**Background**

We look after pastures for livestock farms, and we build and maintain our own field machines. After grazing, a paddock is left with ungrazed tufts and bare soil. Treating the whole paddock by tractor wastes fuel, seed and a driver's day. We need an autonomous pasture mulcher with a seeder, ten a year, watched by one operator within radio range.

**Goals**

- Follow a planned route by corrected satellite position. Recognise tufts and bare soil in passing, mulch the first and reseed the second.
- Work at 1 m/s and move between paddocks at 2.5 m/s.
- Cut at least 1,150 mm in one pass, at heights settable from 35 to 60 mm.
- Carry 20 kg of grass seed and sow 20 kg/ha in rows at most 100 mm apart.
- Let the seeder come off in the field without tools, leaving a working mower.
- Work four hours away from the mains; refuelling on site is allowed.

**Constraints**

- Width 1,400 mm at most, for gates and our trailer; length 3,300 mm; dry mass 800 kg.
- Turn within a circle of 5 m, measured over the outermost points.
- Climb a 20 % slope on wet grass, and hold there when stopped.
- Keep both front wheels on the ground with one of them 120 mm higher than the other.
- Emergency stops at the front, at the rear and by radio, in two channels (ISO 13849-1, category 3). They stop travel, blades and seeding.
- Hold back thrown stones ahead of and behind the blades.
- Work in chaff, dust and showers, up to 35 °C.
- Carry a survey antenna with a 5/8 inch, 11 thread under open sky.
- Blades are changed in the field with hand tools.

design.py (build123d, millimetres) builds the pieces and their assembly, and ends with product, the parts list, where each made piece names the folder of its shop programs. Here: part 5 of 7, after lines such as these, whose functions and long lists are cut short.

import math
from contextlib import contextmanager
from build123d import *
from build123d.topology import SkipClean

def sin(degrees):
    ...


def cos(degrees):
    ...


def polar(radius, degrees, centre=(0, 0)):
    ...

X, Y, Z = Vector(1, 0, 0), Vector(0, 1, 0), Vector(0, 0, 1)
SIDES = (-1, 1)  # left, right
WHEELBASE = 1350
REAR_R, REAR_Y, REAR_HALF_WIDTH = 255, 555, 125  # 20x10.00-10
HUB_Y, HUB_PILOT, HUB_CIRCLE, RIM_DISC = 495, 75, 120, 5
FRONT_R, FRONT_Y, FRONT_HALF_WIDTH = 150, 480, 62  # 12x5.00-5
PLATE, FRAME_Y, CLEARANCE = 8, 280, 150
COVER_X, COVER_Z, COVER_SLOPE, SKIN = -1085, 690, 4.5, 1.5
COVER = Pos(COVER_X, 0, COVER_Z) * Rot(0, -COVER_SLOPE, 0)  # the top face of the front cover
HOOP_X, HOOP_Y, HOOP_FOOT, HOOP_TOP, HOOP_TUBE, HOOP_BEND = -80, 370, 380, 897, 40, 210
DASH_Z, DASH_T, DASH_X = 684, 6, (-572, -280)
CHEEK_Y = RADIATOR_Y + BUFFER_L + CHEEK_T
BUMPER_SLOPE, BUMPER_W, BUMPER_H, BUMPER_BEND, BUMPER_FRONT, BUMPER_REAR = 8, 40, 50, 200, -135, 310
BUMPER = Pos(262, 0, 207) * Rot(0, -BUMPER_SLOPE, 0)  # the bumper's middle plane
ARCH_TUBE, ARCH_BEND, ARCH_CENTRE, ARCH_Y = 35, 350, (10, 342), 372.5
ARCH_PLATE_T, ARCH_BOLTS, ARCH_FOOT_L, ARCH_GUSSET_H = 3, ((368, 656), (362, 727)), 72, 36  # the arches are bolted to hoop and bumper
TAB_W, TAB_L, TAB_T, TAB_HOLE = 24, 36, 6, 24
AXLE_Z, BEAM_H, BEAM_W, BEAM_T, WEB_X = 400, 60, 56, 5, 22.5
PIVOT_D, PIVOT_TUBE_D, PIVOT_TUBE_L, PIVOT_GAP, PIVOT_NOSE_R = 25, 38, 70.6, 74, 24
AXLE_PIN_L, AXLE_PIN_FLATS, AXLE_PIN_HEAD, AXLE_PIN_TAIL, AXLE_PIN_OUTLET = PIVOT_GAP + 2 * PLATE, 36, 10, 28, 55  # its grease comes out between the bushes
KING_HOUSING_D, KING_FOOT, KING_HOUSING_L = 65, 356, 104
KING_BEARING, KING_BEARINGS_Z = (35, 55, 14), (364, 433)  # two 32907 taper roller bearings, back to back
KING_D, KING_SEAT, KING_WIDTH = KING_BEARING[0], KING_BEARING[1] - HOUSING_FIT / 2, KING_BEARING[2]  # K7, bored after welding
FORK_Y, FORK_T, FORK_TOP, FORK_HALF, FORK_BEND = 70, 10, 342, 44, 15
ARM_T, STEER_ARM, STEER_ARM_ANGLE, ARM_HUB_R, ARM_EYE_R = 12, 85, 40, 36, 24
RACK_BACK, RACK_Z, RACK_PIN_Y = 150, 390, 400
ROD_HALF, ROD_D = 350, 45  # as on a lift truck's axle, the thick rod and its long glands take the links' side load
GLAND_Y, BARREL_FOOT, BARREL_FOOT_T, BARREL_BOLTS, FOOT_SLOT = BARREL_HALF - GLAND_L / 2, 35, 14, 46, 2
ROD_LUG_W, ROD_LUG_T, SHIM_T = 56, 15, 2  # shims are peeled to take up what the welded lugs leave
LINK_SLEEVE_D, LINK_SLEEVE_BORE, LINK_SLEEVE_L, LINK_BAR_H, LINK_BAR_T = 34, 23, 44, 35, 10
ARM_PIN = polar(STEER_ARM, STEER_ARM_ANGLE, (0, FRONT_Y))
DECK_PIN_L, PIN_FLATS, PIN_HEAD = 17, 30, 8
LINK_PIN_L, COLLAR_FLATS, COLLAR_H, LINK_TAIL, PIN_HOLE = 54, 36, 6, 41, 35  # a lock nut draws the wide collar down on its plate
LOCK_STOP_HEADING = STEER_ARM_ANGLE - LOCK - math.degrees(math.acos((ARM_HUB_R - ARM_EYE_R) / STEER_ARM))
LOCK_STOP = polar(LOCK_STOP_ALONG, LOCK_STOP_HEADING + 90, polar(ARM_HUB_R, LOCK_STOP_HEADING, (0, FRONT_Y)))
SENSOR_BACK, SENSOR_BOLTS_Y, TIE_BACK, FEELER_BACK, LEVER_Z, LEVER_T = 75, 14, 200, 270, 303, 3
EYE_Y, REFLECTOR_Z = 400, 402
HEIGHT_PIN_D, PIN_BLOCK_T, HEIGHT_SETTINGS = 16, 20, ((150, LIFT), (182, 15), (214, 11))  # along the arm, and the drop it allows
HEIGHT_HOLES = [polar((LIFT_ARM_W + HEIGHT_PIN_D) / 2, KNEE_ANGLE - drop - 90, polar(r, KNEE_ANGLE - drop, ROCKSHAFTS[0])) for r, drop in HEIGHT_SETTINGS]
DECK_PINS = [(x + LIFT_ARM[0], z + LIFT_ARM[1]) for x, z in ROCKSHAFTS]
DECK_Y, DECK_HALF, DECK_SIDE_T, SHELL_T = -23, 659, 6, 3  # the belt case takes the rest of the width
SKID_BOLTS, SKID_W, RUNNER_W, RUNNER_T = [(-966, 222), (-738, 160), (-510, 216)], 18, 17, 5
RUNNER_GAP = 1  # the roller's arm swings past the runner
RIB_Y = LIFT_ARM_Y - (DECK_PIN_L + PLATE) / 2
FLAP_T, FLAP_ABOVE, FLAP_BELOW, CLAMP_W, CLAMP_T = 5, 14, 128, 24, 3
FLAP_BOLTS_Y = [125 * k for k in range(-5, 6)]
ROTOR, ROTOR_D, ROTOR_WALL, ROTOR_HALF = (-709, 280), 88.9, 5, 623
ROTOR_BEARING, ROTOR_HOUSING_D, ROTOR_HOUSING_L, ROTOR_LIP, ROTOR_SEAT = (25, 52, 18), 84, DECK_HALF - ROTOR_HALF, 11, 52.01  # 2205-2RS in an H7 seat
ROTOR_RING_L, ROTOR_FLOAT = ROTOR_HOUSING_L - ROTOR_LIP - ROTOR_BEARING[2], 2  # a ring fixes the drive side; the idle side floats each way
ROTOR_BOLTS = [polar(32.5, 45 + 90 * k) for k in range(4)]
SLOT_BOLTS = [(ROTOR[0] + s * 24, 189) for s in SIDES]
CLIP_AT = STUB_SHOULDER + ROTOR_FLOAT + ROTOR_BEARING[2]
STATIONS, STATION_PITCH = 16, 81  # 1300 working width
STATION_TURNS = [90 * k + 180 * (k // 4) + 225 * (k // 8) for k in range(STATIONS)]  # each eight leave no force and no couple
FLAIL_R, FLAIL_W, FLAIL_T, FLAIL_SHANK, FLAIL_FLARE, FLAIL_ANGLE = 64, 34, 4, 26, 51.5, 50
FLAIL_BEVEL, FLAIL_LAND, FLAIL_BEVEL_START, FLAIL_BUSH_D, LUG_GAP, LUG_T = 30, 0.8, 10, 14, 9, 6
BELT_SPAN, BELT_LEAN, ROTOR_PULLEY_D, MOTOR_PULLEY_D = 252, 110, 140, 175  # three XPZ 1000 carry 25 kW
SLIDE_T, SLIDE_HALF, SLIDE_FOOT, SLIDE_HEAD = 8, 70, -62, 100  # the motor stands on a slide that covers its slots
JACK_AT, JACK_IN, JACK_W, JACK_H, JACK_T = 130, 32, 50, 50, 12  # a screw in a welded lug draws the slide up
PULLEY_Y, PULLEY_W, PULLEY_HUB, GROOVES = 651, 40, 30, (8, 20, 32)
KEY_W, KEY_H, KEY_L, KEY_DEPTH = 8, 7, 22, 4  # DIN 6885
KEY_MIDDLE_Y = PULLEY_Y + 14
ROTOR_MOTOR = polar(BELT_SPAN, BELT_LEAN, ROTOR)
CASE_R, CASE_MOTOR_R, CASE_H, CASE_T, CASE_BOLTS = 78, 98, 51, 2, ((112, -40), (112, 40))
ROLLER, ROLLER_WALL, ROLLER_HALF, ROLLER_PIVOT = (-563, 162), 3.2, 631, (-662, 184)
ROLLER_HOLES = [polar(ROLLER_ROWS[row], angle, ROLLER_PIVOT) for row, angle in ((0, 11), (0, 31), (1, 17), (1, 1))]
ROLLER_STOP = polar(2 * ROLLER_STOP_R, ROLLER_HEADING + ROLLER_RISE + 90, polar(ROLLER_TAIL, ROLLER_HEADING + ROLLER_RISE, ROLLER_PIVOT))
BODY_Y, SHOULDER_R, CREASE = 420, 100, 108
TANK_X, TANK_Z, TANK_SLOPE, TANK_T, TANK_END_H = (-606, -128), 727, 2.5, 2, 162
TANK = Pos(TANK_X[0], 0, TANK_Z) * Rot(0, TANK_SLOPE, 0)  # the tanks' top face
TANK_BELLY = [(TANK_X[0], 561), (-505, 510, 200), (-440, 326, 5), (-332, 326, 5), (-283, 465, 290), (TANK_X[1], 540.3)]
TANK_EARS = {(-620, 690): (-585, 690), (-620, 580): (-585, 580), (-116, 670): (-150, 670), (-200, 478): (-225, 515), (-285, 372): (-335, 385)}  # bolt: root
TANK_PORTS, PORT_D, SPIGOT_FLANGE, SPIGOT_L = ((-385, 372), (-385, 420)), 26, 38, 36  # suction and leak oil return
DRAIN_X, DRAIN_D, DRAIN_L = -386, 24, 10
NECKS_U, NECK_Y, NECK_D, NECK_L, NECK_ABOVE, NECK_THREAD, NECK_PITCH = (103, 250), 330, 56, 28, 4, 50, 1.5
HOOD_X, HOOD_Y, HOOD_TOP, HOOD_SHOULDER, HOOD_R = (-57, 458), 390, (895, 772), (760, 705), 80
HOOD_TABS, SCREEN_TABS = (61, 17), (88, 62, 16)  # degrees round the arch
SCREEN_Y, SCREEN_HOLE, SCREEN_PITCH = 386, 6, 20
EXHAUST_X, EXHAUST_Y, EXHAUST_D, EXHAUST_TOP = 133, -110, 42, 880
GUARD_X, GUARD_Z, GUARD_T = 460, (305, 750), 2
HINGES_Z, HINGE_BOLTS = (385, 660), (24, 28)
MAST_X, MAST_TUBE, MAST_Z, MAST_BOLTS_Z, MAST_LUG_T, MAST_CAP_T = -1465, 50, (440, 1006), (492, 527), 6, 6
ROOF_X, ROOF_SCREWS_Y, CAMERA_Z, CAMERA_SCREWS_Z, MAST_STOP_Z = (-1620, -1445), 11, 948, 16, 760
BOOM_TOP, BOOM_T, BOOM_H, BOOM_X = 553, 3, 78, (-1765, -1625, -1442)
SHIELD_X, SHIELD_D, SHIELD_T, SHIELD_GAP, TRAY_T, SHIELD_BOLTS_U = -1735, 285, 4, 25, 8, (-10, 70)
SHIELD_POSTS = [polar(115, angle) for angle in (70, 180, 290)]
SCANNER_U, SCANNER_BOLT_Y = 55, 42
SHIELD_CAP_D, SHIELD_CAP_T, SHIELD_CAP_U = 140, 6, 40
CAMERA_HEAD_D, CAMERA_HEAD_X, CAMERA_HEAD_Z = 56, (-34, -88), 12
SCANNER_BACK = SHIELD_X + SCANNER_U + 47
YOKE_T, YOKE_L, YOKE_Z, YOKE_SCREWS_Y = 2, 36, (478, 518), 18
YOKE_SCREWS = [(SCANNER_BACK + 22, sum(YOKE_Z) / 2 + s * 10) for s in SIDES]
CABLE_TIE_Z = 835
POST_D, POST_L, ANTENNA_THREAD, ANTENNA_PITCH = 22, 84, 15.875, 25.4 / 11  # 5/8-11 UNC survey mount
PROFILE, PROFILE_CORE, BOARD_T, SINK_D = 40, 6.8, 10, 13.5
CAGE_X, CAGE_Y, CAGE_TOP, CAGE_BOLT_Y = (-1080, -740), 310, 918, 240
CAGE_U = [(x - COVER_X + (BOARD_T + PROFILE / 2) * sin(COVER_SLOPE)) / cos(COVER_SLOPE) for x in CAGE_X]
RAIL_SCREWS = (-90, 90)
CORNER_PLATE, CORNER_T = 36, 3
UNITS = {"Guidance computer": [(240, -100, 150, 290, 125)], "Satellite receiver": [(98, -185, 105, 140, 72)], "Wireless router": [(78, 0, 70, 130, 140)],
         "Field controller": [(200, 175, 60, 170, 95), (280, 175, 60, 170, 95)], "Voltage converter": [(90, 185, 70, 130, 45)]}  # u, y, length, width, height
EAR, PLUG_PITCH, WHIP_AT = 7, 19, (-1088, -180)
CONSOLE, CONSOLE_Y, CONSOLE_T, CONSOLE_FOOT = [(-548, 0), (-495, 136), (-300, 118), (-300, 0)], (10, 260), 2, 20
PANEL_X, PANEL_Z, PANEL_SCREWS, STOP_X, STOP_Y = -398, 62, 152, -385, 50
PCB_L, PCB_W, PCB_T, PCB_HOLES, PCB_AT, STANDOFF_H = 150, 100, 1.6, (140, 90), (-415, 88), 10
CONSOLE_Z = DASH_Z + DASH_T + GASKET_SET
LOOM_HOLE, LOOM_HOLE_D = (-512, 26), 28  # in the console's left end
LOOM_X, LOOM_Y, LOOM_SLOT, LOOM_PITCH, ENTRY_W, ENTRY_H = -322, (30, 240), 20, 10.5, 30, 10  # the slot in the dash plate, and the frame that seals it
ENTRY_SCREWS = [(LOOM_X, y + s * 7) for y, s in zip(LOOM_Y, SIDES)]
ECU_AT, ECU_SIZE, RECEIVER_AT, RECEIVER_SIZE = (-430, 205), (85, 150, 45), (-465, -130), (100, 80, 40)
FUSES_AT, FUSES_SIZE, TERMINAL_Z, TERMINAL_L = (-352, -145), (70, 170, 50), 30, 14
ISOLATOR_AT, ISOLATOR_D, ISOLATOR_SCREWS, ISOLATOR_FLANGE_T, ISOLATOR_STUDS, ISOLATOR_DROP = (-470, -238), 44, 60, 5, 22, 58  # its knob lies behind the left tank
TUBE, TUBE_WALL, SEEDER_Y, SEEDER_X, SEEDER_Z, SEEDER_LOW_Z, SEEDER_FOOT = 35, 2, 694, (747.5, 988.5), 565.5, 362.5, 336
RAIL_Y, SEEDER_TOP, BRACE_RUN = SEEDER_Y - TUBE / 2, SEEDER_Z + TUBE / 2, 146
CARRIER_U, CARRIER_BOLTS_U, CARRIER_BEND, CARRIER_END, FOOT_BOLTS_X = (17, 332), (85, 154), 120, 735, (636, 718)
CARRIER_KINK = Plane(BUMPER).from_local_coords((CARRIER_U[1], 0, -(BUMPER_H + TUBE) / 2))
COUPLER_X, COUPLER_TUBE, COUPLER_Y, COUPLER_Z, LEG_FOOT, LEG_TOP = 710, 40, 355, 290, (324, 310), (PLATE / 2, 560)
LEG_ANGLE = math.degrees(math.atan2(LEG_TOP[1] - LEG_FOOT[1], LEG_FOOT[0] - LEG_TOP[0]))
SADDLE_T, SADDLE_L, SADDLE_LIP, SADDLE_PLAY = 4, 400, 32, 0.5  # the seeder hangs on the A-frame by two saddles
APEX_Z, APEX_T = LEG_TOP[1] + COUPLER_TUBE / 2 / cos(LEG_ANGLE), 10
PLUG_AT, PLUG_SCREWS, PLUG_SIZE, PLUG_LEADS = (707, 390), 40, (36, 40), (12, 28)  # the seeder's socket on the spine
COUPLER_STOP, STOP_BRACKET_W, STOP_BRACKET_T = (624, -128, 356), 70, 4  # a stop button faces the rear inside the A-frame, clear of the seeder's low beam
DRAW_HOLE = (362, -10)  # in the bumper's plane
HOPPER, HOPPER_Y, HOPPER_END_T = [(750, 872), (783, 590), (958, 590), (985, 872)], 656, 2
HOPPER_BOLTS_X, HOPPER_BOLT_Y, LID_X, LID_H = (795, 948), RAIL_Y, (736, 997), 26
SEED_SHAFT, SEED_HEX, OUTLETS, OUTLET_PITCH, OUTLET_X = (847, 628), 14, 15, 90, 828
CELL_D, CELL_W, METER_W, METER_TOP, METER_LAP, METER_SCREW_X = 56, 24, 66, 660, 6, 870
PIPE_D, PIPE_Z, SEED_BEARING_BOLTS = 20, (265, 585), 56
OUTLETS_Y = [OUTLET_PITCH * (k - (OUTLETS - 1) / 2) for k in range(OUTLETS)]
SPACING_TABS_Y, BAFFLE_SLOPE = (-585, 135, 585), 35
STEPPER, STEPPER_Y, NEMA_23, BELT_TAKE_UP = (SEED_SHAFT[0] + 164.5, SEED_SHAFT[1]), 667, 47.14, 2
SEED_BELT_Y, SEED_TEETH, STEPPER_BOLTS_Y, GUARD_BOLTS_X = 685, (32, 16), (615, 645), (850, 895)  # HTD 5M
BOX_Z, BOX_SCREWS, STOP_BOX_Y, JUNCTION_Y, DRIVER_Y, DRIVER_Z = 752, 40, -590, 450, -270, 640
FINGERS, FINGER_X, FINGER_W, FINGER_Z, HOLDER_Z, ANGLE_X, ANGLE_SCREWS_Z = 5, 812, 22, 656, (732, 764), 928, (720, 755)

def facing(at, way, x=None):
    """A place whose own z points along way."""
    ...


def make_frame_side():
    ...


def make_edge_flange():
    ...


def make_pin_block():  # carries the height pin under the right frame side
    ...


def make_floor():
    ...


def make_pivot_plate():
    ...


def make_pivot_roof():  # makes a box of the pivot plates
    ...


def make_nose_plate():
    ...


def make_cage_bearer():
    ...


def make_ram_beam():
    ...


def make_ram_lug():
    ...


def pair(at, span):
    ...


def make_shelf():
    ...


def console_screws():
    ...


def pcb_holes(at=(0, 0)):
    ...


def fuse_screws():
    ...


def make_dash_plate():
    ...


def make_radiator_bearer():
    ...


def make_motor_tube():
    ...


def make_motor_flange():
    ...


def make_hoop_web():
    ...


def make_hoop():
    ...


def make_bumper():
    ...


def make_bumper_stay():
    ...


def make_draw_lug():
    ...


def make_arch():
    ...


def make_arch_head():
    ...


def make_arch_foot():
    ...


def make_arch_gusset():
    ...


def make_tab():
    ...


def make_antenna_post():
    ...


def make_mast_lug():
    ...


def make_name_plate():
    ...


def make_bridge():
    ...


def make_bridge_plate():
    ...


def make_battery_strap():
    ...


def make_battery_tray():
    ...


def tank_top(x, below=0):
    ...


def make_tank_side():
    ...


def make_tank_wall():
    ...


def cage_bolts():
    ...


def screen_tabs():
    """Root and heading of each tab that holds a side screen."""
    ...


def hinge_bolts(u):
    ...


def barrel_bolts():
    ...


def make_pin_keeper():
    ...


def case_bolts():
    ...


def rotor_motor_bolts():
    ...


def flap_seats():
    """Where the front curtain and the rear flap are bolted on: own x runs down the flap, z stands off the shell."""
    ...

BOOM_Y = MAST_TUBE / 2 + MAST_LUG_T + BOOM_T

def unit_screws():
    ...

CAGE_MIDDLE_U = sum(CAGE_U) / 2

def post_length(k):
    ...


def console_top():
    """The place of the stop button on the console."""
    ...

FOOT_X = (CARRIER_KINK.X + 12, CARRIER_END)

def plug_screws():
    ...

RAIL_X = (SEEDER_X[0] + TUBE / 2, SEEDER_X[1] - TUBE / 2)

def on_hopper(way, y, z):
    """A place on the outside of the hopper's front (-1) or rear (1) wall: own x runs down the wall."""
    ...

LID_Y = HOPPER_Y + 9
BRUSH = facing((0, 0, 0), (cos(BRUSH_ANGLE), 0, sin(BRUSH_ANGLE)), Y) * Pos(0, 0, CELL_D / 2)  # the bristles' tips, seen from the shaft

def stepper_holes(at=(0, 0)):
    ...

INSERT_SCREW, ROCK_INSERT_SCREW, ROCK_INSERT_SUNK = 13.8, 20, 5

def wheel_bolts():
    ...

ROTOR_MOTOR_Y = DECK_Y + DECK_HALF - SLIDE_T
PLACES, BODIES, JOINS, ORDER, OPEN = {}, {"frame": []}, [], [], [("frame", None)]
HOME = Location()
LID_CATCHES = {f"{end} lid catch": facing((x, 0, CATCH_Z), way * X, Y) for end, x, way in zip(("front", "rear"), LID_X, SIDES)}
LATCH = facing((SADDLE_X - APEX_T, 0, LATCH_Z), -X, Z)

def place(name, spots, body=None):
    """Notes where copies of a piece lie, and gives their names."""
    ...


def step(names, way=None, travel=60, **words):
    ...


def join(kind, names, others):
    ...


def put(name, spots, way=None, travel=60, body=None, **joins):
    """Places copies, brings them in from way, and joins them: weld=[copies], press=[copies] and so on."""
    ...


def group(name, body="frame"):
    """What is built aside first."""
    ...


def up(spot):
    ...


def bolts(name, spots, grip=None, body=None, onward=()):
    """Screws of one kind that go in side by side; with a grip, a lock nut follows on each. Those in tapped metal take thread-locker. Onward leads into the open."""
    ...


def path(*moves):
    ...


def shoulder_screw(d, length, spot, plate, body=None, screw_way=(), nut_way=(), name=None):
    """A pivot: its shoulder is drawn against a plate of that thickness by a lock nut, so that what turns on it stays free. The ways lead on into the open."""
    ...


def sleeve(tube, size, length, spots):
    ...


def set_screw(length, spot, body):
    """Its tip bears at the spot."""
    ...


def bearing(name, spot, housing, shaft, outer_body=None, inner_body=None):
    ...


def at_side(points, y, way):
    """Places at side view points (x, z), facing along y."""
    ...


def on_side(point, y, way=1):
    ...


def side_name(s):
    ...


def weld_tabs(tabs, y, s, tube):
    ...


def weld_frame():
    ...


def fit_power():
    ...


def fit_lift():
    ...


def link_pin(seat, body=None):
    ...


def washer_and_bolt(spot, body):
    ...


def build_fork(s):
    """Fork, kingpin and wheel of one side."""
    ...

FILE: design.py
def fit_axle():
    middle, forks = Pos(-WHEELBASE, 0, 0), [build_fork(s) for s in SIDES]
    low, high, rack_x = AXLE_Z - BEAM_H / 2, AXLE_Z + BEAM_H / 2, RACK_BACK - WHEELBASE
    with group("tie rod", "rack") as tie_rod:
        plate = put("Tie rod", Pos(rack_x, 0, FORK_TOP))
        put("Rod lug", [Pos(rack_x, s * (ROD_HALF + SHIM_T + ROD_LUG_T / 2), RACK_Z) for s in SIDES], Z, weld=plate)
    links = []
    for s in SIDES:
        ends = [Vector(rack_x, s * RACK_PIN_Y, 0), Vector(ARM_PIN[0] - WHEELBASE, s * ARM_PIN[1], 0)]
        along, foot = (ends[1] - ends[0]).normalized(), FORK_TOP + ARM_T + COLLAR_H + 2
        with group(f"{side_name(s)} link", f"{side_name(s)} link") as link:
            bar = put("Link bar", facing(ends[0] + along * (LINK_SLEEVE_D / 2) + Z * (foot + LINK_SLEEVE_L / 2), along, Z))
            spots = [facing(end + Z * foot, Z, x) for end, x in zip(ends, (along.cross(Z) * s, along))]
            sleeves = [put("Link sleeve", spot, way * along, weld=bar) for spot, way in zip(spots, SIDES)]
            for end, spot, sleeve in zip(ends, spots, sleeves):
                put("Grease nipple", spot * facing((LINK_SLEEVE_D / 2, 0, LINK_SLEEVE_L / 2), X), Plane(spot).x_dir, 15)
                for way, z in zip(SIDES, (foot, foot + LINK_SLEEVE_L)):
                    put("Link bush", facing(end + Z * z, way * Z), way * Z, 30, press=sleeve)
        links.append((link, ends))
    with group("front axle", "axle") as axle:
        bottom = put("Beam bottom", middle * Pos(0, 0, low))
        webs = put("Beam web", [middle * Pos(s * WEB_X, 0, AXLE_Z) for s in SIDES], Z, weld=bottom)
        top = put("Beam top", middle * Pos(0, 0, high - BEAM_T), Z, weld=webs)
        tube = put("Pivot tube", middle * facing((-PIVOT_TUBE_L / 2, 0, AXLE_Z), X), -X, 90, weld=webs)
        housings = [put("Kingpin housing", middle * Pos(0, s * FRONT_Y, KING_FOOT) * Rot(0, 0, 70 * s), s * Y, weld=top + bottom + webs) for s in SIDES]
        put("Swing stop", [middle * Pos(0, s * (FRAME_Y - 12), high) for s in SIDES], Z, weld=top)
        put("Lock stop", [middle * Pos(LOCK_STOP[0], s * LOCK_STOP[1], low) * Rot(0, 0, s * LOCK_STOP_HEADING) for s in SIDES], -Z, weld=bottom)
        put("Lifting eye", [middle * Pos(0, s * EYE_Y, high) for s in SIDES], Z, weld=top)
        brackets = put("Cylinder bracket", [Pos(rack_x, s * GLAND_Y, RACK_Z) for s in SIDES], X, weld=webs[1:])
        put("Cylinder plate", Pos(rack_x - BARREL_FOOT, 0, RACK_Z), X, weld=brackets)
        for s in SIDES:
            put("Pivot bush", middle * facing((s * PIVOT_TUBE_L / 2, 0, AXLE_Z), s * X), s * X, 30, press=tube)
        for s, housing, (fork, pin) in zip(SIDES, housings, forks):
            king, body = middle * Pos(0, s * FRONT_Y, 0), f"{side_name(s)} fork"
            for way, z in zip(SIDES, KING_BEARINGS_Z):
                if way > 0:
                    put("Kingpin spacer", king * Pos(0, 0, KING_BEARINGS_Z[0] + KING_WIDTH), Z, 100, body)
                step(sum(bearing("Kingpin bearing", king * Pos(0, 0, z), housing, pin, inner_body=body), []), way * Z)
            put("Kingpin seal", king * Pos(0, 0, KING_FOOT), -Z, 20, press=housing)
            step(fork, -Z, 120)
            washer_and_bolt(king * Pos(0, 0, KING_BEARINGS_Z[1] + KING_WIDTH), body)
            put("Kingpin cap", king * Pos(0, 0, KING_FOOT + KING_HOUSING_L), Z, 20, press=housing)
            spot = PLACES["Kingpin housing"][-1 if s > 0 else 0] * facing((KING_HOUSING_D / 2, 0, REFLECTOR_Z - KING_FOOT), X)
            put("Reflector", spot, up(spot), 20)
        step(place("Steering barrel", Pos(rack_x, 0, RACK_Z)) + place("Steering rod", Pos(rack_x, 0, RACK_Z), "rack"), X, 100)
        bolts("Bolt M10x40", [facing((rack_x - BARREL_FOOT + BARREL_FOOT_T, y, RACK_Z + z), X) for y, z in barrel_bolts()])
        for y, z in barrel_bolts():
            step(place("Nut M10", facing((rack_x - BARREL_FOOT - ARM_T, y, RACK_Z + z), -X)), path=path(X * -20, Z * (3 * z)))
        step(tie_rod, -Z, 100)
        for s, (link, ends) in zip(SIDES, links):
            put("Rod shim", on_side((rack_x, RACK_Z), s * ROD_HALF, s), Z, body="rack")
            bolts("Bolt M16x40", at_side([(rack_x, RACK_Z)], s * (ROD_HALF + SHIM_T + ROD_LUG_T), s), body="rack")
            seats = dict(zip(("rack", f"{side_name(s)} fork"), (Location(end + Z * (FORK_TOP + ARM_T)) for end in ends)))
            pin = link_pin(seats["rack"], "rack")
            put("Lock pin", seats["rack"] * Pos(0, 0, -PIN_HOLE), -X, 45, "rack", snap=pin)
            step(link, Z, 120)
            for body, seat in seats.items():
                washer_and_bolt(seat * Pos(0, 0, LINK_PIN_L), body)
        sensor = middle * Pos(SENSOR_BACK, 0, low)
        step(place("Angle sensor", sensor) + place("Sensor shaft", sensor, "sensor lever"), -Z)
        bolts("Screw M5x12", [sensor * Pos(0, s * SENSOR_BOLTS_Y, BEAM_T) for s in SIDES])
        put("Sensor lever", middle * Pos(SENSOR_BACK, 0, LEVER_Z), -Z, body="sensor lever")
        put("Washer M6", middle * facing((SENSOR_BACK, 0, LEVER_Z), -Z), -Z, body="sensor lever")
        bolts("Screw M6x12", [middle * facing((SENSOR_BACK, 0, LEVER_Z - 1.6), -Z)], body="sensor lever")
        put("Pivot screw 8x40", middle * facing((FEELER_BACK, 0, FORK_TOP), -Z), -Z, 70, "rack")
    step(axle, -Z, 200)
    head = middle * facing((-AXLE_PIN_L / 2, 0, AXLE_Z), -X, Y)
    shoulder_screw(PIVOT_D, AXLE_PIN_L, head, 0, nut_way=(Y * -95, Z * -350), name="Axle pin")
    put("Grease nipple", head * Pos(0, 0, AXLE_PIN_HEAD), -X, 15)


def key_and_pulley(name, centre, body):
    spot = facing((centre[0] + ROTOR_BEARING[0] / 2 - KEY_DEPTH, KEY_MIDDLE_Y, centre[1]), X, Y)
    put("Key", spot, X, 20, body)
    put(name, on_side(centre, PULLEY_Y), Y, body=body)
    put("End washer", on_side(centre, PULLEY_Y + PULLEY_HUB), Y, body=body)
    bolts("Bolt M10x20", [on_side(centre, PULLEY_Y + PULLEY_HUB + 3)], body=body)


def fit_deck():
    ends = {s: DECK_Y + s * DECK_HALF for s in SIDES}
    with group("rotor", "rotor") as rotor:  # balanced after welding; flails are changed in pairs
        tube = put("Rotor tube", on_side(ROTOR, DECK_Y))
        stubs = [put(name, on_side(ROTOR, DECK_Y + s * ROTOR_HALF, s), s * Y, weld=tube) for s, name in zip(SIDES, ("Idle stub", "Drive stub"))]
        for station in stations():
            put("Flail lug", [station * Pos(0, s * (LUG_GAP + LUG_T) / 2, 0) for s in SIDES], up(station), weld=tube)
        for k, station in enumerate(stations()):
            pivot = station * Pos(0, 0, FLAIL_R)
            with group(f"flail pair {k + 1}", "rotor") as flail:
                put("Flail bush", pivot * facing((0, -LUG_GAP / 2, 0), Y))
                for n, s in enumerate(SIDES, 2 * k + 1):
                    put("Flail", pivot * Rot(0, 0, 90 - 90 * s) * Pos(0, (LUG_GAP - 2 * FLAIL_T) / 4, 0), s * Y, 20, f"flail {n}")
            step(flail, up(station))
            s = 1 if k < STATIONS / 2 else -1
            bolts("Bolt M10x35", [pivot * facing((0, s * (LUG_GAP / 2 + LUG_T), 0), s * Y)], LUG_GAP + 2 * LUG_T)
        for s, stub in zip(SIDES, stubs):
            with group(f"{side_name(s)} rotor bearing", "deck") as unit:
                seat = on_side(ROTOR, ends[s] - s * ROTOR_HOUSING_L, s)
                housing = put("Rotor housing", seat)
                put("Rotor seal", seat, -s * Y, 20, press=housing)
                step(sum(bearing("Rotor bearing", seat * Pos(0, 0, ROTOR_LIP + ROTOR_FLOAT * (s < 0)), [], stub, inner_body="rotor"), []), s * Y, 30)
            step(unit, s * Y, 90)
        put("Circlip", on_side(ROTOR, DECK_Y - ROTOR_HALF - CLIP_AT, -1), -Y, 15, snap=stubs[0])
        put("Locating ring", on_side(ROTOR, ends[1] - ROTOR_RING_L), Y, 60, "deck")
    with group("roller", "roller") as roller:
        tube = put("Roller tube", on_side(ROLLER, DECK_Y))
        caps = [put("Roller end", on_side(ROLLER, DECK_Y + s * ROLLER_HALF, s), s * Y, weld=tube) for s in SIDES]
        for s, cap in zip(SIDES, caps):
            with group(f"{side_name(s)} roller arm", "deck") as arm:
                plate = put("Roller arm", Pos(0, ends[s] - s * DECK_SIDE_T / 2, 0))
                stub = put("Roller stub", on_side(ROLLER, ends[s] - s * DECK_SIDE_T, -s), -s * Y, weld=plate)
            step(sum(bearing("Wheel bearing", on_side(ROLLER, DECK_Y + s * (ROLLER_HALF - 8), s), cap, stub, inner_body="deck"), []), s * Y)
            step(arm, s * Y)
    skids = []
    for s in SIDES:
        with group(f"{side_name(s)} skid", "deck") as skid:
            plate = put("Skid", Pos(0, ends[s] + s * 1.5 * DECK_SIDE_T, 0))
            put("Runner", Pos(0, ends[s] + s * (RUNNER_GAP + RUNNER_W / 2), 0), -Z, weld=plate)
        skids.append(skid)
    outside = ends[1] + DECK_SIDE_T
    belt_plane = facing((ROTOR[0], outside, ROTOR[1]), Y, (cos(BELT_LEAN), 0, sin(BELT_LEAN)))
    slide = belt_plane * Pos(BELT_SPAN, 0, -DECK_SIDE_T)
    with group("slot filler", "deck") as filler:
        tongue = put("Slot tongue", Pos(0, outside - DECK_SIDE_T / 2, 0))
        put("Slot strap", Pos(0, outside + DECK_SIDE_T / 2, 0), Y, weld=tongue)
    with group("belt case", "deck") as case:
        face = put("Case face", belt_plane * Pos(0, 0, CASE_H))
        put("Case post", [belt_plane * Pos(*p) for p in CASE_BOLTS], -Y, weld=face)
        put("Case wrap", belt_plane, -Y, weld=face)
    with group("deck", "deck") as deck:
        shell = put("Deck shell", Pos(0, DECK_Y, 0))
        sides = [put(f"Deck side {side_name(s)}", Pos(0, ends[s] + s * DECK_SIDE_T / 2, 0), s * Y, weld=shell) for s in SIDES]
        put("Deck rib", [Pos(0, s * RIB_Y, 0) for s in SIDES], Z, 200, weld=shell)
        put("Bearing boss", on_side(ROTOR, ends[-1] - DECK_SIDE_T, -1), -Y, weld=sides[0])
        put("Jack lug", slide * Pos(JACK_AT, 0, 0), -Y, weld=sides[1])
        for s, side in zip(SIDES, sides):
            put("Roller stop", on_side(ROLLER_STOP, ends[s], -s), -s * Y, weld=side)
        step(rotor, -Z, 300)
        for s in SIDES:
            bolts("Bolt M8x20", at_side([(ROTOR[0] + u, ROTOR[1] + v) for u, v in ROTOR_BOLTS], ends[s] + s * DECK_SIDE_T, s))
        step(filler, Y)
        bolts("Bolt M6x12", at_side(SLOT_BOLTS, outside + DECK_SIDE_T, 1))
        step(roller, -Z, 120)
        for s, skid in zip(SIDES, skids):
            bolts("Bolt M10x12", at_side([ROLLER_PIVOT, ROLLER_HOLES[0]], ends[s] + s * DECK_SIDE_T, s))
            step(skid, s * Y)
            bolts("Screw M6x12", at_side(SKID_BOLTS, ends[s] + 2 * s * DECK_SIDE_T, s))
        for seat in flap_seats():
            seat = Pos(0, DECK_Y, 0) * seat
            put("Flap", seat, up(seat))
            put("Flap clamp", seat * Pos(0, 0, FLAP_T), up(seat))
            bolts("Bolt M6x20", [seat * Pos(0, y, FLAP_T + CLAMP_T) for y in FLAP_BOLTS_Y], FLAP_T + CLAMP_T + SHELL_T)
        put("Motor slide", slide, -Y)
        step(place("Rotor motor", slide * Pos(0, 0, -SLIDE_T)) + place("Motor shaft", on_side(ROTOR_MOTOR, ROTOR_MOTOR_Y), "motor shaft"), -Y, 70)
        bolts("Bolt M10x45", at_side(rotor_motor_bolts(), outside, 1), DECK_SIDE_T + SLIDE_T + 16)
        bolts("Bolt M10x60", [slide * facing((JACK_AT + JACK_T, 0, -JACK_IN), X)])
        put("Pulley spacer", on_side(ROTOR, ends[1] - ROTOR_RING_L), Y, 70, "rotor")
        key_and_pulley("Rotor pulley", ROTOR, "rotor")
        key_and_pulley("Motor pulley", ROTOR_MOTOR, "motor shaft")
        step(place("V belt", [belt_plane * Pos(0, 0, PULLEY_Y + z - outside) for z in GROOVES]), in_place="wound")  # closed loops, slipped on with the motor slack
        step(case, Y, 70)
        bolts("Screw M6x60", at_side(case_bolts(), outside + CASE_H + CASE_T, 1))
    step(deck, -Z, 420)
    for s in SIDES:
        for pin, ahead in zip(DECK_PINS, (-50, 250)):
            spot = on_side(pin, s * (RIB_Y + PLATE / 2 + DECK_PIN_L), s)
            shoulder_screw(20, DECK_PIN_L, spot, PLATE, "deck", (Z * 400,), (Y * (-s * 20), Z * 45, X * -ahead, Z * 350), "Deck pin")
            step(place("Grease nipple", spot * Pos(0, 0, PIN_HEAD), "deck"), path=path(Y * (s * 70), Z * 400))
    put("Height pin", on_side(HEIGHT_HOLES[0], FRAME_Y + (PIN_BLOCK_T - PLATE) / 2), Y, snap=["Pin block-1"])


def stations():
    """Each pair of flails: own z points away from the rotor's axis."""
    return [Pos(ROTOR[0], DECK_Y + STATION_PITCH * (k - (STATIONS - 1) / 2), ROTOR[1]) * Rot(0, turn, 0) for k, turn in enumerate(STATION_TURNS)]

def fit_body():
    for s in SIDES:
        with group(f"{side_name(s)} tank") as tank:
            wall = put("Tank wall", Pos(0, s * (FRAME_Y + TANK_T / 2), 0))
            for name, port in zip(("Suction spigot", "Return spigot") if s < 0 else ("Fuel spigot",) * 2, TANK_PORTS):  # oil on the left, fuel on the right
                put(name, on_side(port, s * FRAME_Y, -s), -s * Y, weld=wall)
            belly = put("Tank belly", Pos(0, s * (FRAME_Y + BODY_Y) / 2, 0), s * Y, weld=wall)
            drain = facing((DRAIN_X, s * (FRAME_Y + BODY_Y) / 2, TANK_BELLY[2][1]), -Z)
            put("Drain boss", drain, -Z, weld=belly)
            if s < 0:
                put("Oil baffle", Pos(0, TANK_T + 1 - BODY_Y, 0), -Y, 150, weld=wall)
            spots = [Pos(x, s * (FRAME_Y + TANK_T), tank_top(x + TANK_T / 2, TANK_T)[1]) * Rot(0, 0, 90 - 90 * s) for x in (TANK_X[0] + TANK_T / 2, TANK_X[1] - TANK_T / 2)]
            ends = put("Tank end", spots, s * Y, weld=wall + belly)
            side = put("Tank side", Pos(0, s * (BODY_Y - TANK_T / 2), 0), s * Y, weld=belly + ends)
            cap = put(f"Tank cap {side_name(s)}", TANK, Z, 120, weld=wall + ends + side)
            mouths = [TANK * Pos(u, s * NECK_Y, NECK_ABOVE) for u in NECKS_U]
            put("Tank neck", mouths, up(TANK), weld=cap)
            put("Filler cap", mouths[0], up(TANK), 30)
            put("Level sender", mouths[1], up(TANK), 320)
            put("Drain plug", drain * Pos(0, 0, DRAIN_L), -Z, 20)
        step(tank, path=path(Y * (s * 50), X * -15, Y * (s * 150)))
        bolts("Bolt M8x10", at_side(TANK_EARS, s * (FRAME_Y + TANK_T), s))
    dash = DASH_Z + DASH_T
    put("Cable entry", Pos(0, 0, dash), Z)
    bolts("Screw M4x16", [Pos(*p, dash + ENTRY_H) for p in ENTRY_SCREWS])
    put("Console gasket", Pos(0, 0, dash), Z, glue=["Dash plate-1"])
    put("Fuse box", Pos(*FUSES_AT, dash), Z)
    bolts("Screw M4x8", [Pos(*p, dash + 3) for p in fuse_screws()])
    put("Battery isolator", Pos(*ISOLATOR_AT, dash), Z, 80)
    bolts("Screw M5x12", [Pos(*p, dash + ISOLATOR_FLANGE_T) for p in pair(ISOLATOR_AT, ISOLATOR_SCREWS)])
    put("Standoff", [Pos(*p, dash) for p in pcb_holes(PCB_AT)], Z, 15)
    put("Valve board", Pos(*PCB_AT, dash + STANDOFF_H), Z)
    bolts("Screw M3x6", [Pos(*p, dash + STANDOFF_H + PCB_T) for p in pcb_holes(PCB_AT)])
    for name, at, size in (("Machine controller", ECU_AT, ECU_SIZE), ("Radio receiver", RECEIVER_AT, RECEIVER_SIZE)):
        put(name, Pos(*at, dash) * Rot(0, 0, 90), Z)
        bolts("Screw M4x8", [Pos(*p, dash + 3) for p in pair(at, size[1] + 2 * EAR)])
    with group("console") as console:
        base = Pos(0, 0, CONSOLE_Z)
        shell = put("Console", base)
        ends = [put(name, base * Pos(0, y + s * CONSOLE_T / 2, 0), s * Y, weld=shell) for name, s, y in zip(("Console end", "Console blank end"), SIDES, CONSOLE_Y)]  # welded all round
        put("Grommet", base * on_side(LOOM_HOLE, CONSOLE_Y[0] - CONSOLE_T / 2, -1), -Y, 20, snap=ends[0])
        panel = base * on_side((PANEL_X, PANEL_Z), CONSOLE_Y[0] - CONSOLE_T, -1)
        put("Dash panel", panel, -Y)
        bolts("Screw M4x16", [panel * Pos(*p, 5) for p in pair((0, 0), PANEL_SCREWS)], 5 + CONSOLE_T)
        put("Stop button", base * console_top(), up(console_top()))
        put("Panel nut", base * console_top() * facing((0, 0, -CONSOLE_T), -Z), -up(console_top()), 45)
    step(console, Z, 120)
    bolts("Screw M6x12", [Pos(x, y, CONSOLE_Z + CONSOLE_T) for x, y in console_screws()])
    with group("rear guard") as guard:
        sheet = put("Rear guard", HOME)
        put("Guard floor", Pos(0, 0, GUARD_Z[0] - GUARD_T), -Z, weld=sheet)
        put("Guard lid", Pos(0, 0, GUARD_Z[1]), Z, weld=sheet)
        for s in SIDES:
            put("Hinge", at_side([(GUARD_X, z) for z in HINGES_Z], s * CHEEK_Y, s), s * Y)
            bolts("Screw M5x12", at_side(hinge_bolts(GUARD_X + HINGE_BOLTS[0] / 2), s * (CHEEK_Y + 3), s), 3 + GUARD_T)
    step(guard, X, 150)
    for s in SIDES:
        bolts("Screw M5x8", at_side(hinge_bolts(GUARD_X - HINGE_BOLTS[0] / 2), s * (CHEEK_Y + 3), s))
        put("Side screen", Pos(0, s * (SCREEN_Y + SKIN / 2), 0), s * Y, 15)
        bolts("Bolt M6x10", at_side([polar(TAB_HOLE, heading, root) for root, heading in screen_tabs()], s * (SCREEN_Y + SKIN), s))
    with group("hood") as hood:
        sheet = put("Hood", HOME)
        for s in SIDES:
            put(f"Hood screen {side_name(s)}", HOME, Vector(0, -s, -1).normalized(), glue=sheet)
    step(hood, path=path(Z * 90, X * 50, Z * 420))
    for s in SIDES:
        bolts("Screw M6x8", at_side([polar(ARCH_BEND + ARCH_TUBE / 2 + TAB_HOLE, a, ARCH_CENTRE) for a in HOOD_TABS], s * HOOD_Y, s))
    put("Rain cap", Pos(EXHAUST_X, EXHAUST_Y, EXHAUST_TOP), Z, 30, clamp=["Silencer-1"])
    put("Antenna", Pos(HOOP_X, 0, HOOP_TOP + POST_L), Z, 30)


def fit_cage():
    floor, slide = COVER * Pos(0, 0, BOARD_T), Plane(COVER).x_dir
    top_z, middle_x, rail = CAGE_TOP - PROFILE / 2, sum(CAGE_X) / 2, PROFILE / 2
    put("Front cover", COVER, up(COVER), 200)
    with group("cage base") as base:
        put("Cage floor", COVER)
        for s in SIDES:
            with group(f"{side_name(s)} foot rail") as foot_rail:
                put("Foot rail", floor * facing((CAGE_MIDDLE_U, s * CAGE_Y, rail), X, Z))
                for way, u in zip(SIDES, RAIL_SCREWS):
                    put("Slot nut", floor * facing((CAGE_MIDDLE_U + u, s * CAGE_Y, 4), -Z, X), way * slide, 90)
            step(foot_rail, up(COVER))
        bolts("Sunk screw M6x20", [COVER * facing((CAGE_MIDDLE_U + u, s * CAGE_Y, 0), -Z) for u in RAIL_SCREWS for s in SIDES])
        for name, spots in UNITS.items():
            put(name, [floor * Pos(u, y, 0) for u, y, *_ in spots], up(COVER), 100)
        bolts("Tapping screw 4.2x13", [floor * Pos(u, y, 3) for u, y in unit_screws()])
    step(base, up(COVER), 100)
    put("Bolted cross rail", [floor * facing((u, 0, rail), Y, Z) for u in CAGE_U], up(COVER), 160)
    bolts("Screw M8x60", [floor * Pos(u, y, PROFILE) for u, y in cage_bolts()])
    with group("cage top") as top:
        put("Cross rail", [facing((x, 0, top_z), Y, Z) for x in CAGE_X])
        for s in SIDES:
            with group(f"{side_name(s)} cage side") as side:
                y = s * CAGE_Y
                put("Top rail", facing((middle_x, y, top_z), X, Z))
                for k, way in enumerate(SIDES):
                    corner = facing((CAGE_X[k] - way * rail, y, top_z - rail), -Z, -way * X)
                    put("Slot nut", [Pos(middle_x + RAIL_SCREWS[k], y, CAGE_TOP - 4), corner * Pos(24, 0, -4)], way * X, 90)
                    put(("Front post", "Rear post")[k], Pos(CAGE_X[k], y, CAGE_TOP - post_length(k)), way * X)
                    put("Slot nut", corner * facing((-4, 0, 24), X, Z), -Z, 170)
                    put("Gusset", corner, -Z)
                    bolts("Screw M6x16", [corner * Pos(24, 0, 5)])
                    bolts("Screw M6x16", [corner * facing((5, 0, 24), X)])
            step(side, s * Y)
            bolts("Screw M8x55", at_side([(x, top_z) for x in CAGE_X], s * (CAGE_Y + rail), s))
        put("Cage top", Pos(middle_x, 0, CAGE_TOP), Z)
        bolts("Sunk screw M6x20", [Pos(middle_x + u, s * CAGE_Y, CAGE_TOP + BOARD_T) for u in RAIL_SCREWS for s in SIDES])
    step(top, Z, 220)
    for s in SIDES:
        corners = [floor * on_side((u, rail), s * (CAGE_Y + rail), s) for u in CAGE_U]
        put("Corner plate", corners, s * Y)
        bolts("Screw M8x60", [corner * Pos(0, 0, CORNER_T) for corner in corners])
    put("Whip aerial", Pos(*WHIP_AT, CAGE_TOP + BOARD_T), Z, 20)
    # The laptops are set on the board at a standstill, and are taken off or strapped down for a run
    put("Laptop", [Pos(middle_x + 6, -105, CAGE_TOP + BOARD_T), Pos(middle_x + 45, 75, CAGE_TOP + BOARD_T) * Rot(0, 0, 180)], Z, rests=["Cage top-1"])


def stop_station(spot, wall):
    """A stop button on a wall of that thickness, screwed on from behind."""
    step(place("Stop box", spot) + place("Stop head", spot * Pos(18, 0, 50)), up(spot))
    put("Screw M4x10", [spot * facing((0, s * BOX_SCREWS / 2, -wall), -Z) for s in SIDES], -up(spot), 70)


def fit_mast():
    with group("mast") as mast:
        tube = put("Mast", Pos(MAST_X, 0, MAST_Z[0]))
        put("Mast cap", Pos(MAST_X, 0, MAST_Z[1]), Z, weld=tube)
        sleeve(tube, 10, MAST_TUBE, at_side([(MAST_X, z) for z in MAST_BOLTS_Z], -MAST_TUBE / 2, -1))
        camera = Pos(MAST_X - MAST_TUBE / 2, 0, CAMERA_Z)
        step(place("Camera", camera) + place("Camera head", camera * facing((CAMERA_HEAD_X[0], 0, CAMERA_HEAD_Z), -X)), -X)
        put("Screw M5x12", [facing((MAST_X - MAST_TUBE / 2 + 3, 0, CAMERA_Z + s * CAMERA_SCREWS_Z), X) for s in SIDES], X, 70)
        stop_station(facing((MAST_X - MAST_TUBE / 2, 0, MAST_STOP_Z), -X, -Y), 3)
        put("Roof", Pos(MAST_X, 0, MAST_Z[1] + MAST_CAP_T + 2), Z)
        bolts("Screw M5x8", [Pos(MAST_X, s * ROOF_SCREWS_Y, MAST_Z[1] + MAST_CAP_T + 2) for s in SIDES])
        join("tie", tie := place("Cable tie", Pos(MAST_X, 0, CABLE_TIE_Z)), tube)
        step(tie, in_place="tied")
    step(mast, -X, 100)
    tray_top = BOOM_TOP - SHIELD_GAP
    with group("scanner") as scanner:
        put("Scanner tray", Pos(SHIELD_X, 0, tray_top - TRAY_T))
        seat = Pos(SHIELD_X + SCANNER_U, 0, tray_top - TRAY_T)
        step(place("Scanner", seat) + place("Scanner window", seat), -Z)
        bolts("Screw M5x16", [Pos(SHIELD_X + SCANNER_U, s * SCANNER_BOLT_Y, tray_top) for s in SIDES])
        put("Scanner yoke", HOME, X)
        bolts("Screw M5x12", [facing((SCANNER_BACK + YOKE_T, s * YOKE_SCREWS_Y, sum(YOKE_Z) / 2), X) for s in SIDES])
    with group("boom") as boom:
        put("Boom", Pos(0, 0, BOOM_TOP))
        put("Shield", Pos(SHIELD_X, 0, BOOM_TOP), Z)
        put("Shield cap", Pos(SHIELD_X, 0, BOOM_TOP + SHIELD_T), Z)
        bolts("Screw M6x20", [Pos(SHIELD_X + u, 0, BOOM_TOP + SHIELD_T + SHIELD_CAP_T) for u in SHIELD_BOLTS_U], SHIELD_CAP_T + SHIELD_T + BOOM_T)
        put("Shield post", [Pos(SHIELD_X + u, y, tray_top) for u, y in SHIELD_POSTS], -Z)
        step(scanner, -Z, 100)
        bolts("Screw M6x45", [Pos(SHIELD_X + u, y, BOOM_TOP + SHIELD_T) for u, y in SHIELD_POSTS], SHIELD_T + SHIELD_GAP + TRAY_T)
        for s in SIDES:
            bolts("Screw M5x12", at_side(YOKE_SCREWS, s * (BOOM_Y + YOKE_T), s), YOKE_T + BOOM_T)
    step(boom, -X, 100)
    bolts("Bolt M10x80", at_side([(MAST_X, z) for z in MAST_BOLTS_Z], -BOOM_Y, -1), 2 * BOOM_Y)


def build_hopper():
    outside, floor_z = HOPPER_Y + HOPPER_END_T, HOPPER[1][1]
    with group("hopper", "seeder") as hopper:
        trough = put("Hopper trough", HOME)
        back = put("Hopper back", HOME, X, weld=trough)
        ends = [put(f"Hopper end {side_name(s)}", HOME, s * Y, weld=trough + back) for s in SIDES]
        for way, name, wall in zip(SIDES, ("Front baffle", "Rear baffle"), (trough, back)):
            join("weld", baffle := place(name, HOME), wall)
            step(baffle, path=path(X * (-way * 15), Z * 240))
        fingers = put("Finger", [Pos(FINGER_X + FINGER_W * k + 0.75, -outside, 0) for k in range(FINGERS)], -Y, weld=ends[0])
        put("Finger holder", Pos(FINGER_X, -outside - SKIN, 0), -Y, weld=fingers)
        put("Hopper angle", Pos(0, -outside, 0), -Y)
        bolts("Screw M5x12", at_side([(ANGLE_X + 12, z) for z in ANGLE_SCREWS_Z], -outside - SKIN, -1), SKIN + HOPPER_END_T)
        driver = on_hopper(-1, DRIVER_Y, DRIVER_Z)
        put("Stepper driver", driver, up(driver))
        step(place("Screw M4x10", [driver * facing((0, s * BOX_SCREWS / 2, -SKIN), -Z) for s in SIDES]), path=path(up(driver) * -12, X * 55, Z * 300))
        flanges = [facing((SEED_SHAFT[0], s * outside, SEED_SHAFT[1]), s * Y, -s * X) for s in SIDES]
        for spot in flanges:
            step(place("Seed flange", spot) + place("Seed insert", spot * Pos(0, 0, 0.5), "seed shaft"), up(spot))
            bolts("Screw M6x16", [spot * Pos(*p, 5) for p in pair((0, 0), SEED_BEARING_BOLTS)], 5 + HOPPER_END_T)
        names = ["End meter left", *["Meter"] * (OUTLETS - 2), "End meter right"]
        meters = [place(name, Pos(SEED_SHAFT[0], y, SEED_SHAFT[1]))[0] for name, y in zip(names, OUTLETS_Y)]
        step(meters, Z, 320)
        bolts("Tapping screw 4.2x13", [facing((METER_SCREW_X, y, floor_z), -Z) for y in OUTLETS_Y])
        put("Cell wheel", [on_side(SEED_SHAFT, y) for y in OUTLETS_Y], Z, 280, "seed shaft")
        put("Seed shaft", on_side(SEED_SHAFT, 0), Y, 1400, "seed shaft")
        brushes = put("Seed brush", [Pos(SEED_SHAFT[0], y, SEED_SHAFT[1]) * BRUSH for y in OUTLETS_Y], Z, 260)
        JOINS.extend([brush, meter, "glue"] for brush, meter in zip(brushes, meters))
        for spot in flanges:
            set_screw(6, spot * facing((0, SEED_HEX / 2, 0.5 + INSERT_SCREW), Y), "seed shaft")
        stop, junction = on_hopper(1, STOP_BOX_Y, BOX_Z), on_hopper(1, JUNCTION_Y, BOX_Z)
        step(place("Stop box", stop) + place("Stop head", stop * Pos(18, 0, 50)), up(stop))
        put("Junction box", junction, up(junction))
        bolts("Screw M4x10", [box * facing((0, s * BOX_SCREWS / 2, -SKIN), -Z) for box in (stop, junction) for s in SIDES])
    return hopper, meters


def fit_carrier():
    head_x, foot_z = HOOP_X + HOOP_TUBE / 2 + ARCH_PLATE_T, BUMPER_H / 2 + ARCH_PLATE_T
    for s in SIDES:
        with group(f"{side_name(s)} arch") as arch:
            tube = put("Arch", Pos(ARCH_CENTRE[0], s * ARCH_Y, ARCH_CENTRE[1]))
            put("Arch head", Pos(head_x - ARCH_PLATE_T / 2, 0, 0) * Rot(0, 0, 90 - 90 * s), -X, weld=tube)
            foot = put("Arch foot", BUMPER * Pos(0, s * HOOP_Y, BUMPER_H / 2), -up(BUMPER), weld=tube)
            put("Arch gusset", BUMPER * Pos(0, s * (ARCH_Y - (ARCH_TUBE + ARCH_PLATE_T) / 2), foot_z), -s * Y, weld=tube + foot)
            weld_tabs([(polar(ARCH_BEND + ARCH_TUBE / 2, a, ARCH_CENTRE), a) for a in HOOD_TABS], HOOD_Y - SKIN, s, tube)
            weld_tabs(screen_tabs()[:-1], SCREEN_Y, s, tube)
        step(arch, s * Y, 80)
        bolts("Bolt M6x55", [facing((head_x, s * y, z), X) for y, z in ARCH_BOLTS], HOOP_TUBE + ARCH_PLATE_T, onward=(Y * (-s * 45), Z * 350))
        with group(f"{side_name(s)} carrier") as carrier:
            arm = put("Carrier arm", Pos(CARRIER_KINK.X, s * HOOP_Y, CARRIER_KINK.Z))
            sleeve(arm, 10, TUBE, [BUMPER * Pos(u, s * HOOP_Y, -BUMPER_H / 2) for u in CARRIER_BOLTS_U])
            sleeve(arm, 10, TUBE, at_side([(x, CARRIER_KINK.Z) for x in FOOT_BOLTS_X], s * (HOOP_Y + TUBE / 2), s))
        step(carrier, -Z)
        for name, u, grip in zip(("Bolt M10x100", "Bolt M10x110"), CARRIER_BOLTS_U, (0, ARCH_PLATE_T)):
            bolts(name, [BUMPER * facing((u, s * HOOP_Y, -BUMPER_H / 2 - TUBE), -Z)], BUMPER_H + TUBE + grip)


def fit_seeder():
    foot_y, foot_z, plug = HOOP_Y - TUBE, CARRIER_KINK.Z, facing((PLUG_AT[0], PLATE / 2, PLUG_AT[1]), Y, Z)
    with group("coupler") as coupler:
        spine = put("Coupler spine", HOME)
        for s in SIDES:
            tie = put("Coupler tie", on_side((COUPLER_X, COUPLER_Z), s * PLATE / 2, s), s * Y, weld=spine)
            along = Vector(0, s * (LEG_TOP[0] - LEG_FOOT[0]), LEG_TOP[1] - LEG_FOOT[1]).normalized()
            put("Coupler leg", facing((COUPLER_X, s * LEG_FOOT[0], LEG_FOOT[1]), along, along.cross(X) * s), X, weld=spine + tie)
            post = put("Coupler post", Pos(COUPLER_X, s * foot_y, foot_z + TUBE / 2), -Z, weld=tie)
            foot = put("Coupler foot", facing((FOOT_X[0], s * foot_y, foot_z), X, Z), -Z, weld=post)
            sleeve(foot, 10, TUBE, at_side([(x, foot_z) for x in FOOT_BOLTS_X], s * (foot_y + TUBE / 2), s))
            if s < 0:
                put("Stop bracket", HOME, Z, weld=tie)
        step(place("Seeder socket", plug) + place("Bridging plug", plug * Rot(0, 0, 180)), X)
        bolts("Screw M4x16", at_side(plug_screws(), -PLATE / 2, -1))
        stop_station(facing(COUPLER_STOP, X, Y), STOP_BRACKET_T)
    step(coupler, X, 180)
    for s in SIDES:
        bolts("Bolt M10x85", at_side([(x, foot_z) for x in FOOT_BOLTS_X], s * (HOOP_Y + TUBE / 2), s), 2 * TUBE)
    bolts("Bolt M10x30", [BUMPER * on_side(DRAW_HOLE, -PLATE / 2, -1)], 2 * PLATE)
    hopper, meters = build_hopper()
    with group("seeder", "seeder") as seeder:
        beams = [put("Front seeder beam", on_side((SEEDER_X[0], SEEDER_Z), 0))[0]]
        rails = put("Seeder rail", [facing((RAIL_X[0], s * RAIL_Y, SEEDER_Z), X, Z) for s in SIDES], X, weld=beams)
        beams += put("Rear seeder beam", on_side((SEEDER_X[1], SEEDER_Z), 0), X, weld=rails)
        uprights = put("Seeder upright", [Pos(SEEDER_X[0], s * RAIL_Y, SEEDER_FOOT) for s in SIDES], -Z, weld=beams[:1])
        low = put("Low seeder beam", on_side((SEEDER_X[0], SEEDER_LOW_Z), 0), -X, weld=uprights)
        slopes = [Vector(0, s * cos(LEG_ANGLE), -sin(LEG_ANGLE)) for s in SIDES]
        saddles = put("Saddle", [facing(Vector(0, s * LEG_TOP[0], APEX_Z) + down * (SADDLE_L / 2 + SADDLE_T), -s * down, X) for s, down in zip(SIDES, slopes)], -X, weld=low + beams[:1])
        put("Apex plate", HOME, -X, weld=saddles)
        sleeve(low, 6, TUBE, [Pos(SEEDER_X[0], y, SEEDER_LOW_Z + TUBE / 2) for y in SPACING_TABS_Y])
        sleeve(beams[1:], 6, TUBE, [Pos(SEEDER_X[1], y, SEEDER_TOP) for y in STEPPER_BOLTS_Y])
        for s, rail, upright in zip(SIDES, rails, uprights):
            sleeve([rail], 6, TUBE, [Pos(x, s * HOPPER_BOLT_Y, SEEDER_TOP) for x in HOPPER_BOLTS_X])
            put("Seeder brace", Pos(RAIL_X[0], s * RAIL_Y, SEEDER_Z - TUBE / 2 - BRACE_RUN) * Rot(0, 45, 0), s * Y, weld=[rail, upright])
        for s in SIDES:
            for x, beam in zip(SEEDER_X, beams):
                put("Tube plug", on_side((x, SEEDER_Z), s * SEEDER_Y, s), s * Y, 20, press=[beam])
        put("Stepper bracket", HOME, Z)
        bolts("Screw M6x45", [Pos(SEEDER_X[1], y, SEEDER_TOP + 3) for y in STEPPER_BOLTS_Y], TUBE + 3)
        motor = on_side(STEPPER, STEPPER_Y)
        step(place("Stepper", motor) + place("Stepper shaft", motor, "stepper shaft"), -Y, 40)
        bolts("Cap screw M4x16", [motor * facing((*p, -5), -Z) for p in stepper_holes()], 5 + 3)
        step(hopper, Z, 80)
        bolts("Screw M6x45", [Pos(x, s * HOPPER_BOLT_Y, SEEDER_TOP + HOPPER_END_T) for x in HOPPER_BOLTS_X for s in SIDES], TUBE + HOPPER_END_T)
        pulley = on_side(SEED_SHAFT, SEED_BELT_Y) * Rot(0, 0, 180)
        put("Seed pulley", pulley, Y, 30, "seed shaft")
        set_screw(12, pulley * facing((0, SEED_HEX / 2, 0), Y), "seed shaft")
        put("Stepper pulley", on_side(STEPPER, SEED_BELT_Y), Y, 30, "stepper shaft")
        set_screw(6, on_side(STEPPER, SEED_BELT_Y) * facing((3.5, 0, 0), X), "stepper shaft")
        step(place("Seed belt", on_side(SEED_SHAFT, SEED_BELT_Y)), in_place="wound")  # a closed loop, slipped on with the stepper slack
        with group("seed guard", "seeder") as guard:
            face = put("Seed guard", HOME)
            put("Seed guard wrap", HOME, -Y, weld=face)
        step(guard, Y)
        bolts("Tapping screw 4.2x13", at_side([(x, SEEDER_Z) for x in GUARD_BOLTS_X], SEEDER_Y + SKIN, 1))
        put("Spacing bar", Pos(0, 0, SEEDER_LOW_Z - TUBE / 2), -Z)
        bolts("Screw M6x45", [facing((SEEDER_X[0], y, SEEDER_LOW_Z - TUBE / 2 - 3), -Z) for y in SPACING_TABS_Y], TUBE + 3)
        pipes = put("Downpipe", [Pos(OUTLET_X, y, PIPE_Z[0]) for y in OUTLETS_Y], -Z, 260)
        JOINS.extend([pipe, meter, "glue"] for pipe, meter in zip(pipes, meters))
    step(seeder, path=path(Z * 70, X * 150))
    step(place("Latch body", LATCH, "seeder") + place("Latch pin", LATCH, "seeder latch"), -X, 35)
    step(place("Seeder plug", plug), path=path(Z * 20, X * -60))
    with group("lid", "lid") as lid:
        sheet = put("Lid", Pos(0, 0, HOPPER[0][1]))
        for s, catch in zip(SIDES, LID_CATCHES.values()):
            put("Lid end", Pos(0, s * (LID_Y + SKIN / 2), HOPPER[0][1]), s * Y, weld=sheet)
            put("Weld nut", catch * facing((0, 0, -SKIN), -Z, X), -up(catch), 20, weld=sheet)
    step(lid, Z)
    for name, catch in LID_CATCHES.items():
        step(place("Catch body", catch, "lid") + place("Catch pin", catch, name), up(catch), 30)


def fit_rear_wheels():
    for s in SIDES:
        body, spot = f"{side_name(s)} rear wheel", on_side((0, REAR_R), s * REAR_Y, s)
        step(place("Rear rim", spot, body) + place("Rear tyre", on_side((0, REAR_R), s * REAR_Y, -1), body), s * Y, 200)
        bolts("Wheel bolt M12x20", [spot * Pos(*p, HUB_Y - REAR_Y + RIM_DISC) for p in wheel_bolts()], body=body)


def copies(name, piece):
    return [spot * piece for spot in PLACES[name]]


if __name__ == "__main__":
    with group("frame") as frame:
        weld_frame()
    step(frame)
    for stage in (fit_power, fit_carrier, fit_lift, fit_axle, fit_deck, fit_body, fit_cage, fit_mast, fit_seeder, fit_rear_wheels):
        stage()

    assembly = Compound(children=[
        *copies("Frame side", make_frame_side()),  # Frame side
        *copies("Edge flange", make_edge_flange()),  # Edge flange
        *copies("Pin block", make_pin_block()),  # Pin block
        *copies("Pivot roof", make_pivot_roof()),  # Pivot roof
        *copies("Pin keeper", make_pin_keeper()),  # Pin keeper
        *copies("Floor", make_floor()),  # Floor
        *copies("Pivot plate", make_pivot_plate()),  # Pivot plate
        *copies("Nose plate", make_nose_plate()),  # Nose plate
        *copies("Cage bearer", make_cage_bearer()),  # Cage bearer
        *copies("Ram beam", make_ram_beam()),  # Ram beam
        *copies("Ram lug", make_ram_lug()),  # Ram lug
        *copies("Shelf", make_shelf()),  # Shelf
        *copies("Dash plate", make_dash_plate()),  # Dash plate
        *copies("Radiator bearer", make_radiator_bearer()),  # Radiator bearer
        *copies("Motor tube", make_motor_tube()),  # Motor tube
        *copies("Motor flange", make_motor_flange()),  # Motor flange
        *copies("Hoop web", make_hoop_web()),  # Hoop web
        *copies("Hoop", make_hoop()),  # Hoop
        *copies("Bumper", make_bumper()),  # Bumper
        *copies("Bumper stay", make_bumper_stay()),  # Bumper stay
        *copies("Draw lug", make_draw_lug()),  # Draw lug
        *copies("Arch", make_arch()),  # Arch
        *copies("Arch head", make_arch_head()),  # Arch head
        *copies("Arch foot", make_arch_foot()),  # Arch foot
        *copies("Arch gusset", make_arch_gusset()),  # Arch gusset
        *copies("Tab", make_tab()),  # Tab
        *copies("Antenna post", make_antenna_post()),  # Antenna post
        *copies("Mast lug", make_mast_lug()),  # Mast lug
        *copies("Name plate", make_name_plate()),  # Name plate
        *copies("Bridge", make_bridge()),  # Bridge
        *copies("Bridge plate", make_bridge_plate()),  # Bridge plate
        *copies("Battery strap", make_battery_strap()),  # Battery strap
        *copies("Battery tray", make_battery_tray()),  # Battery tray
        *copies("Tank side", make_tank_side()),  # Tank side
        *copies("Tank wall", make_tank_wall()),  # Tank wall
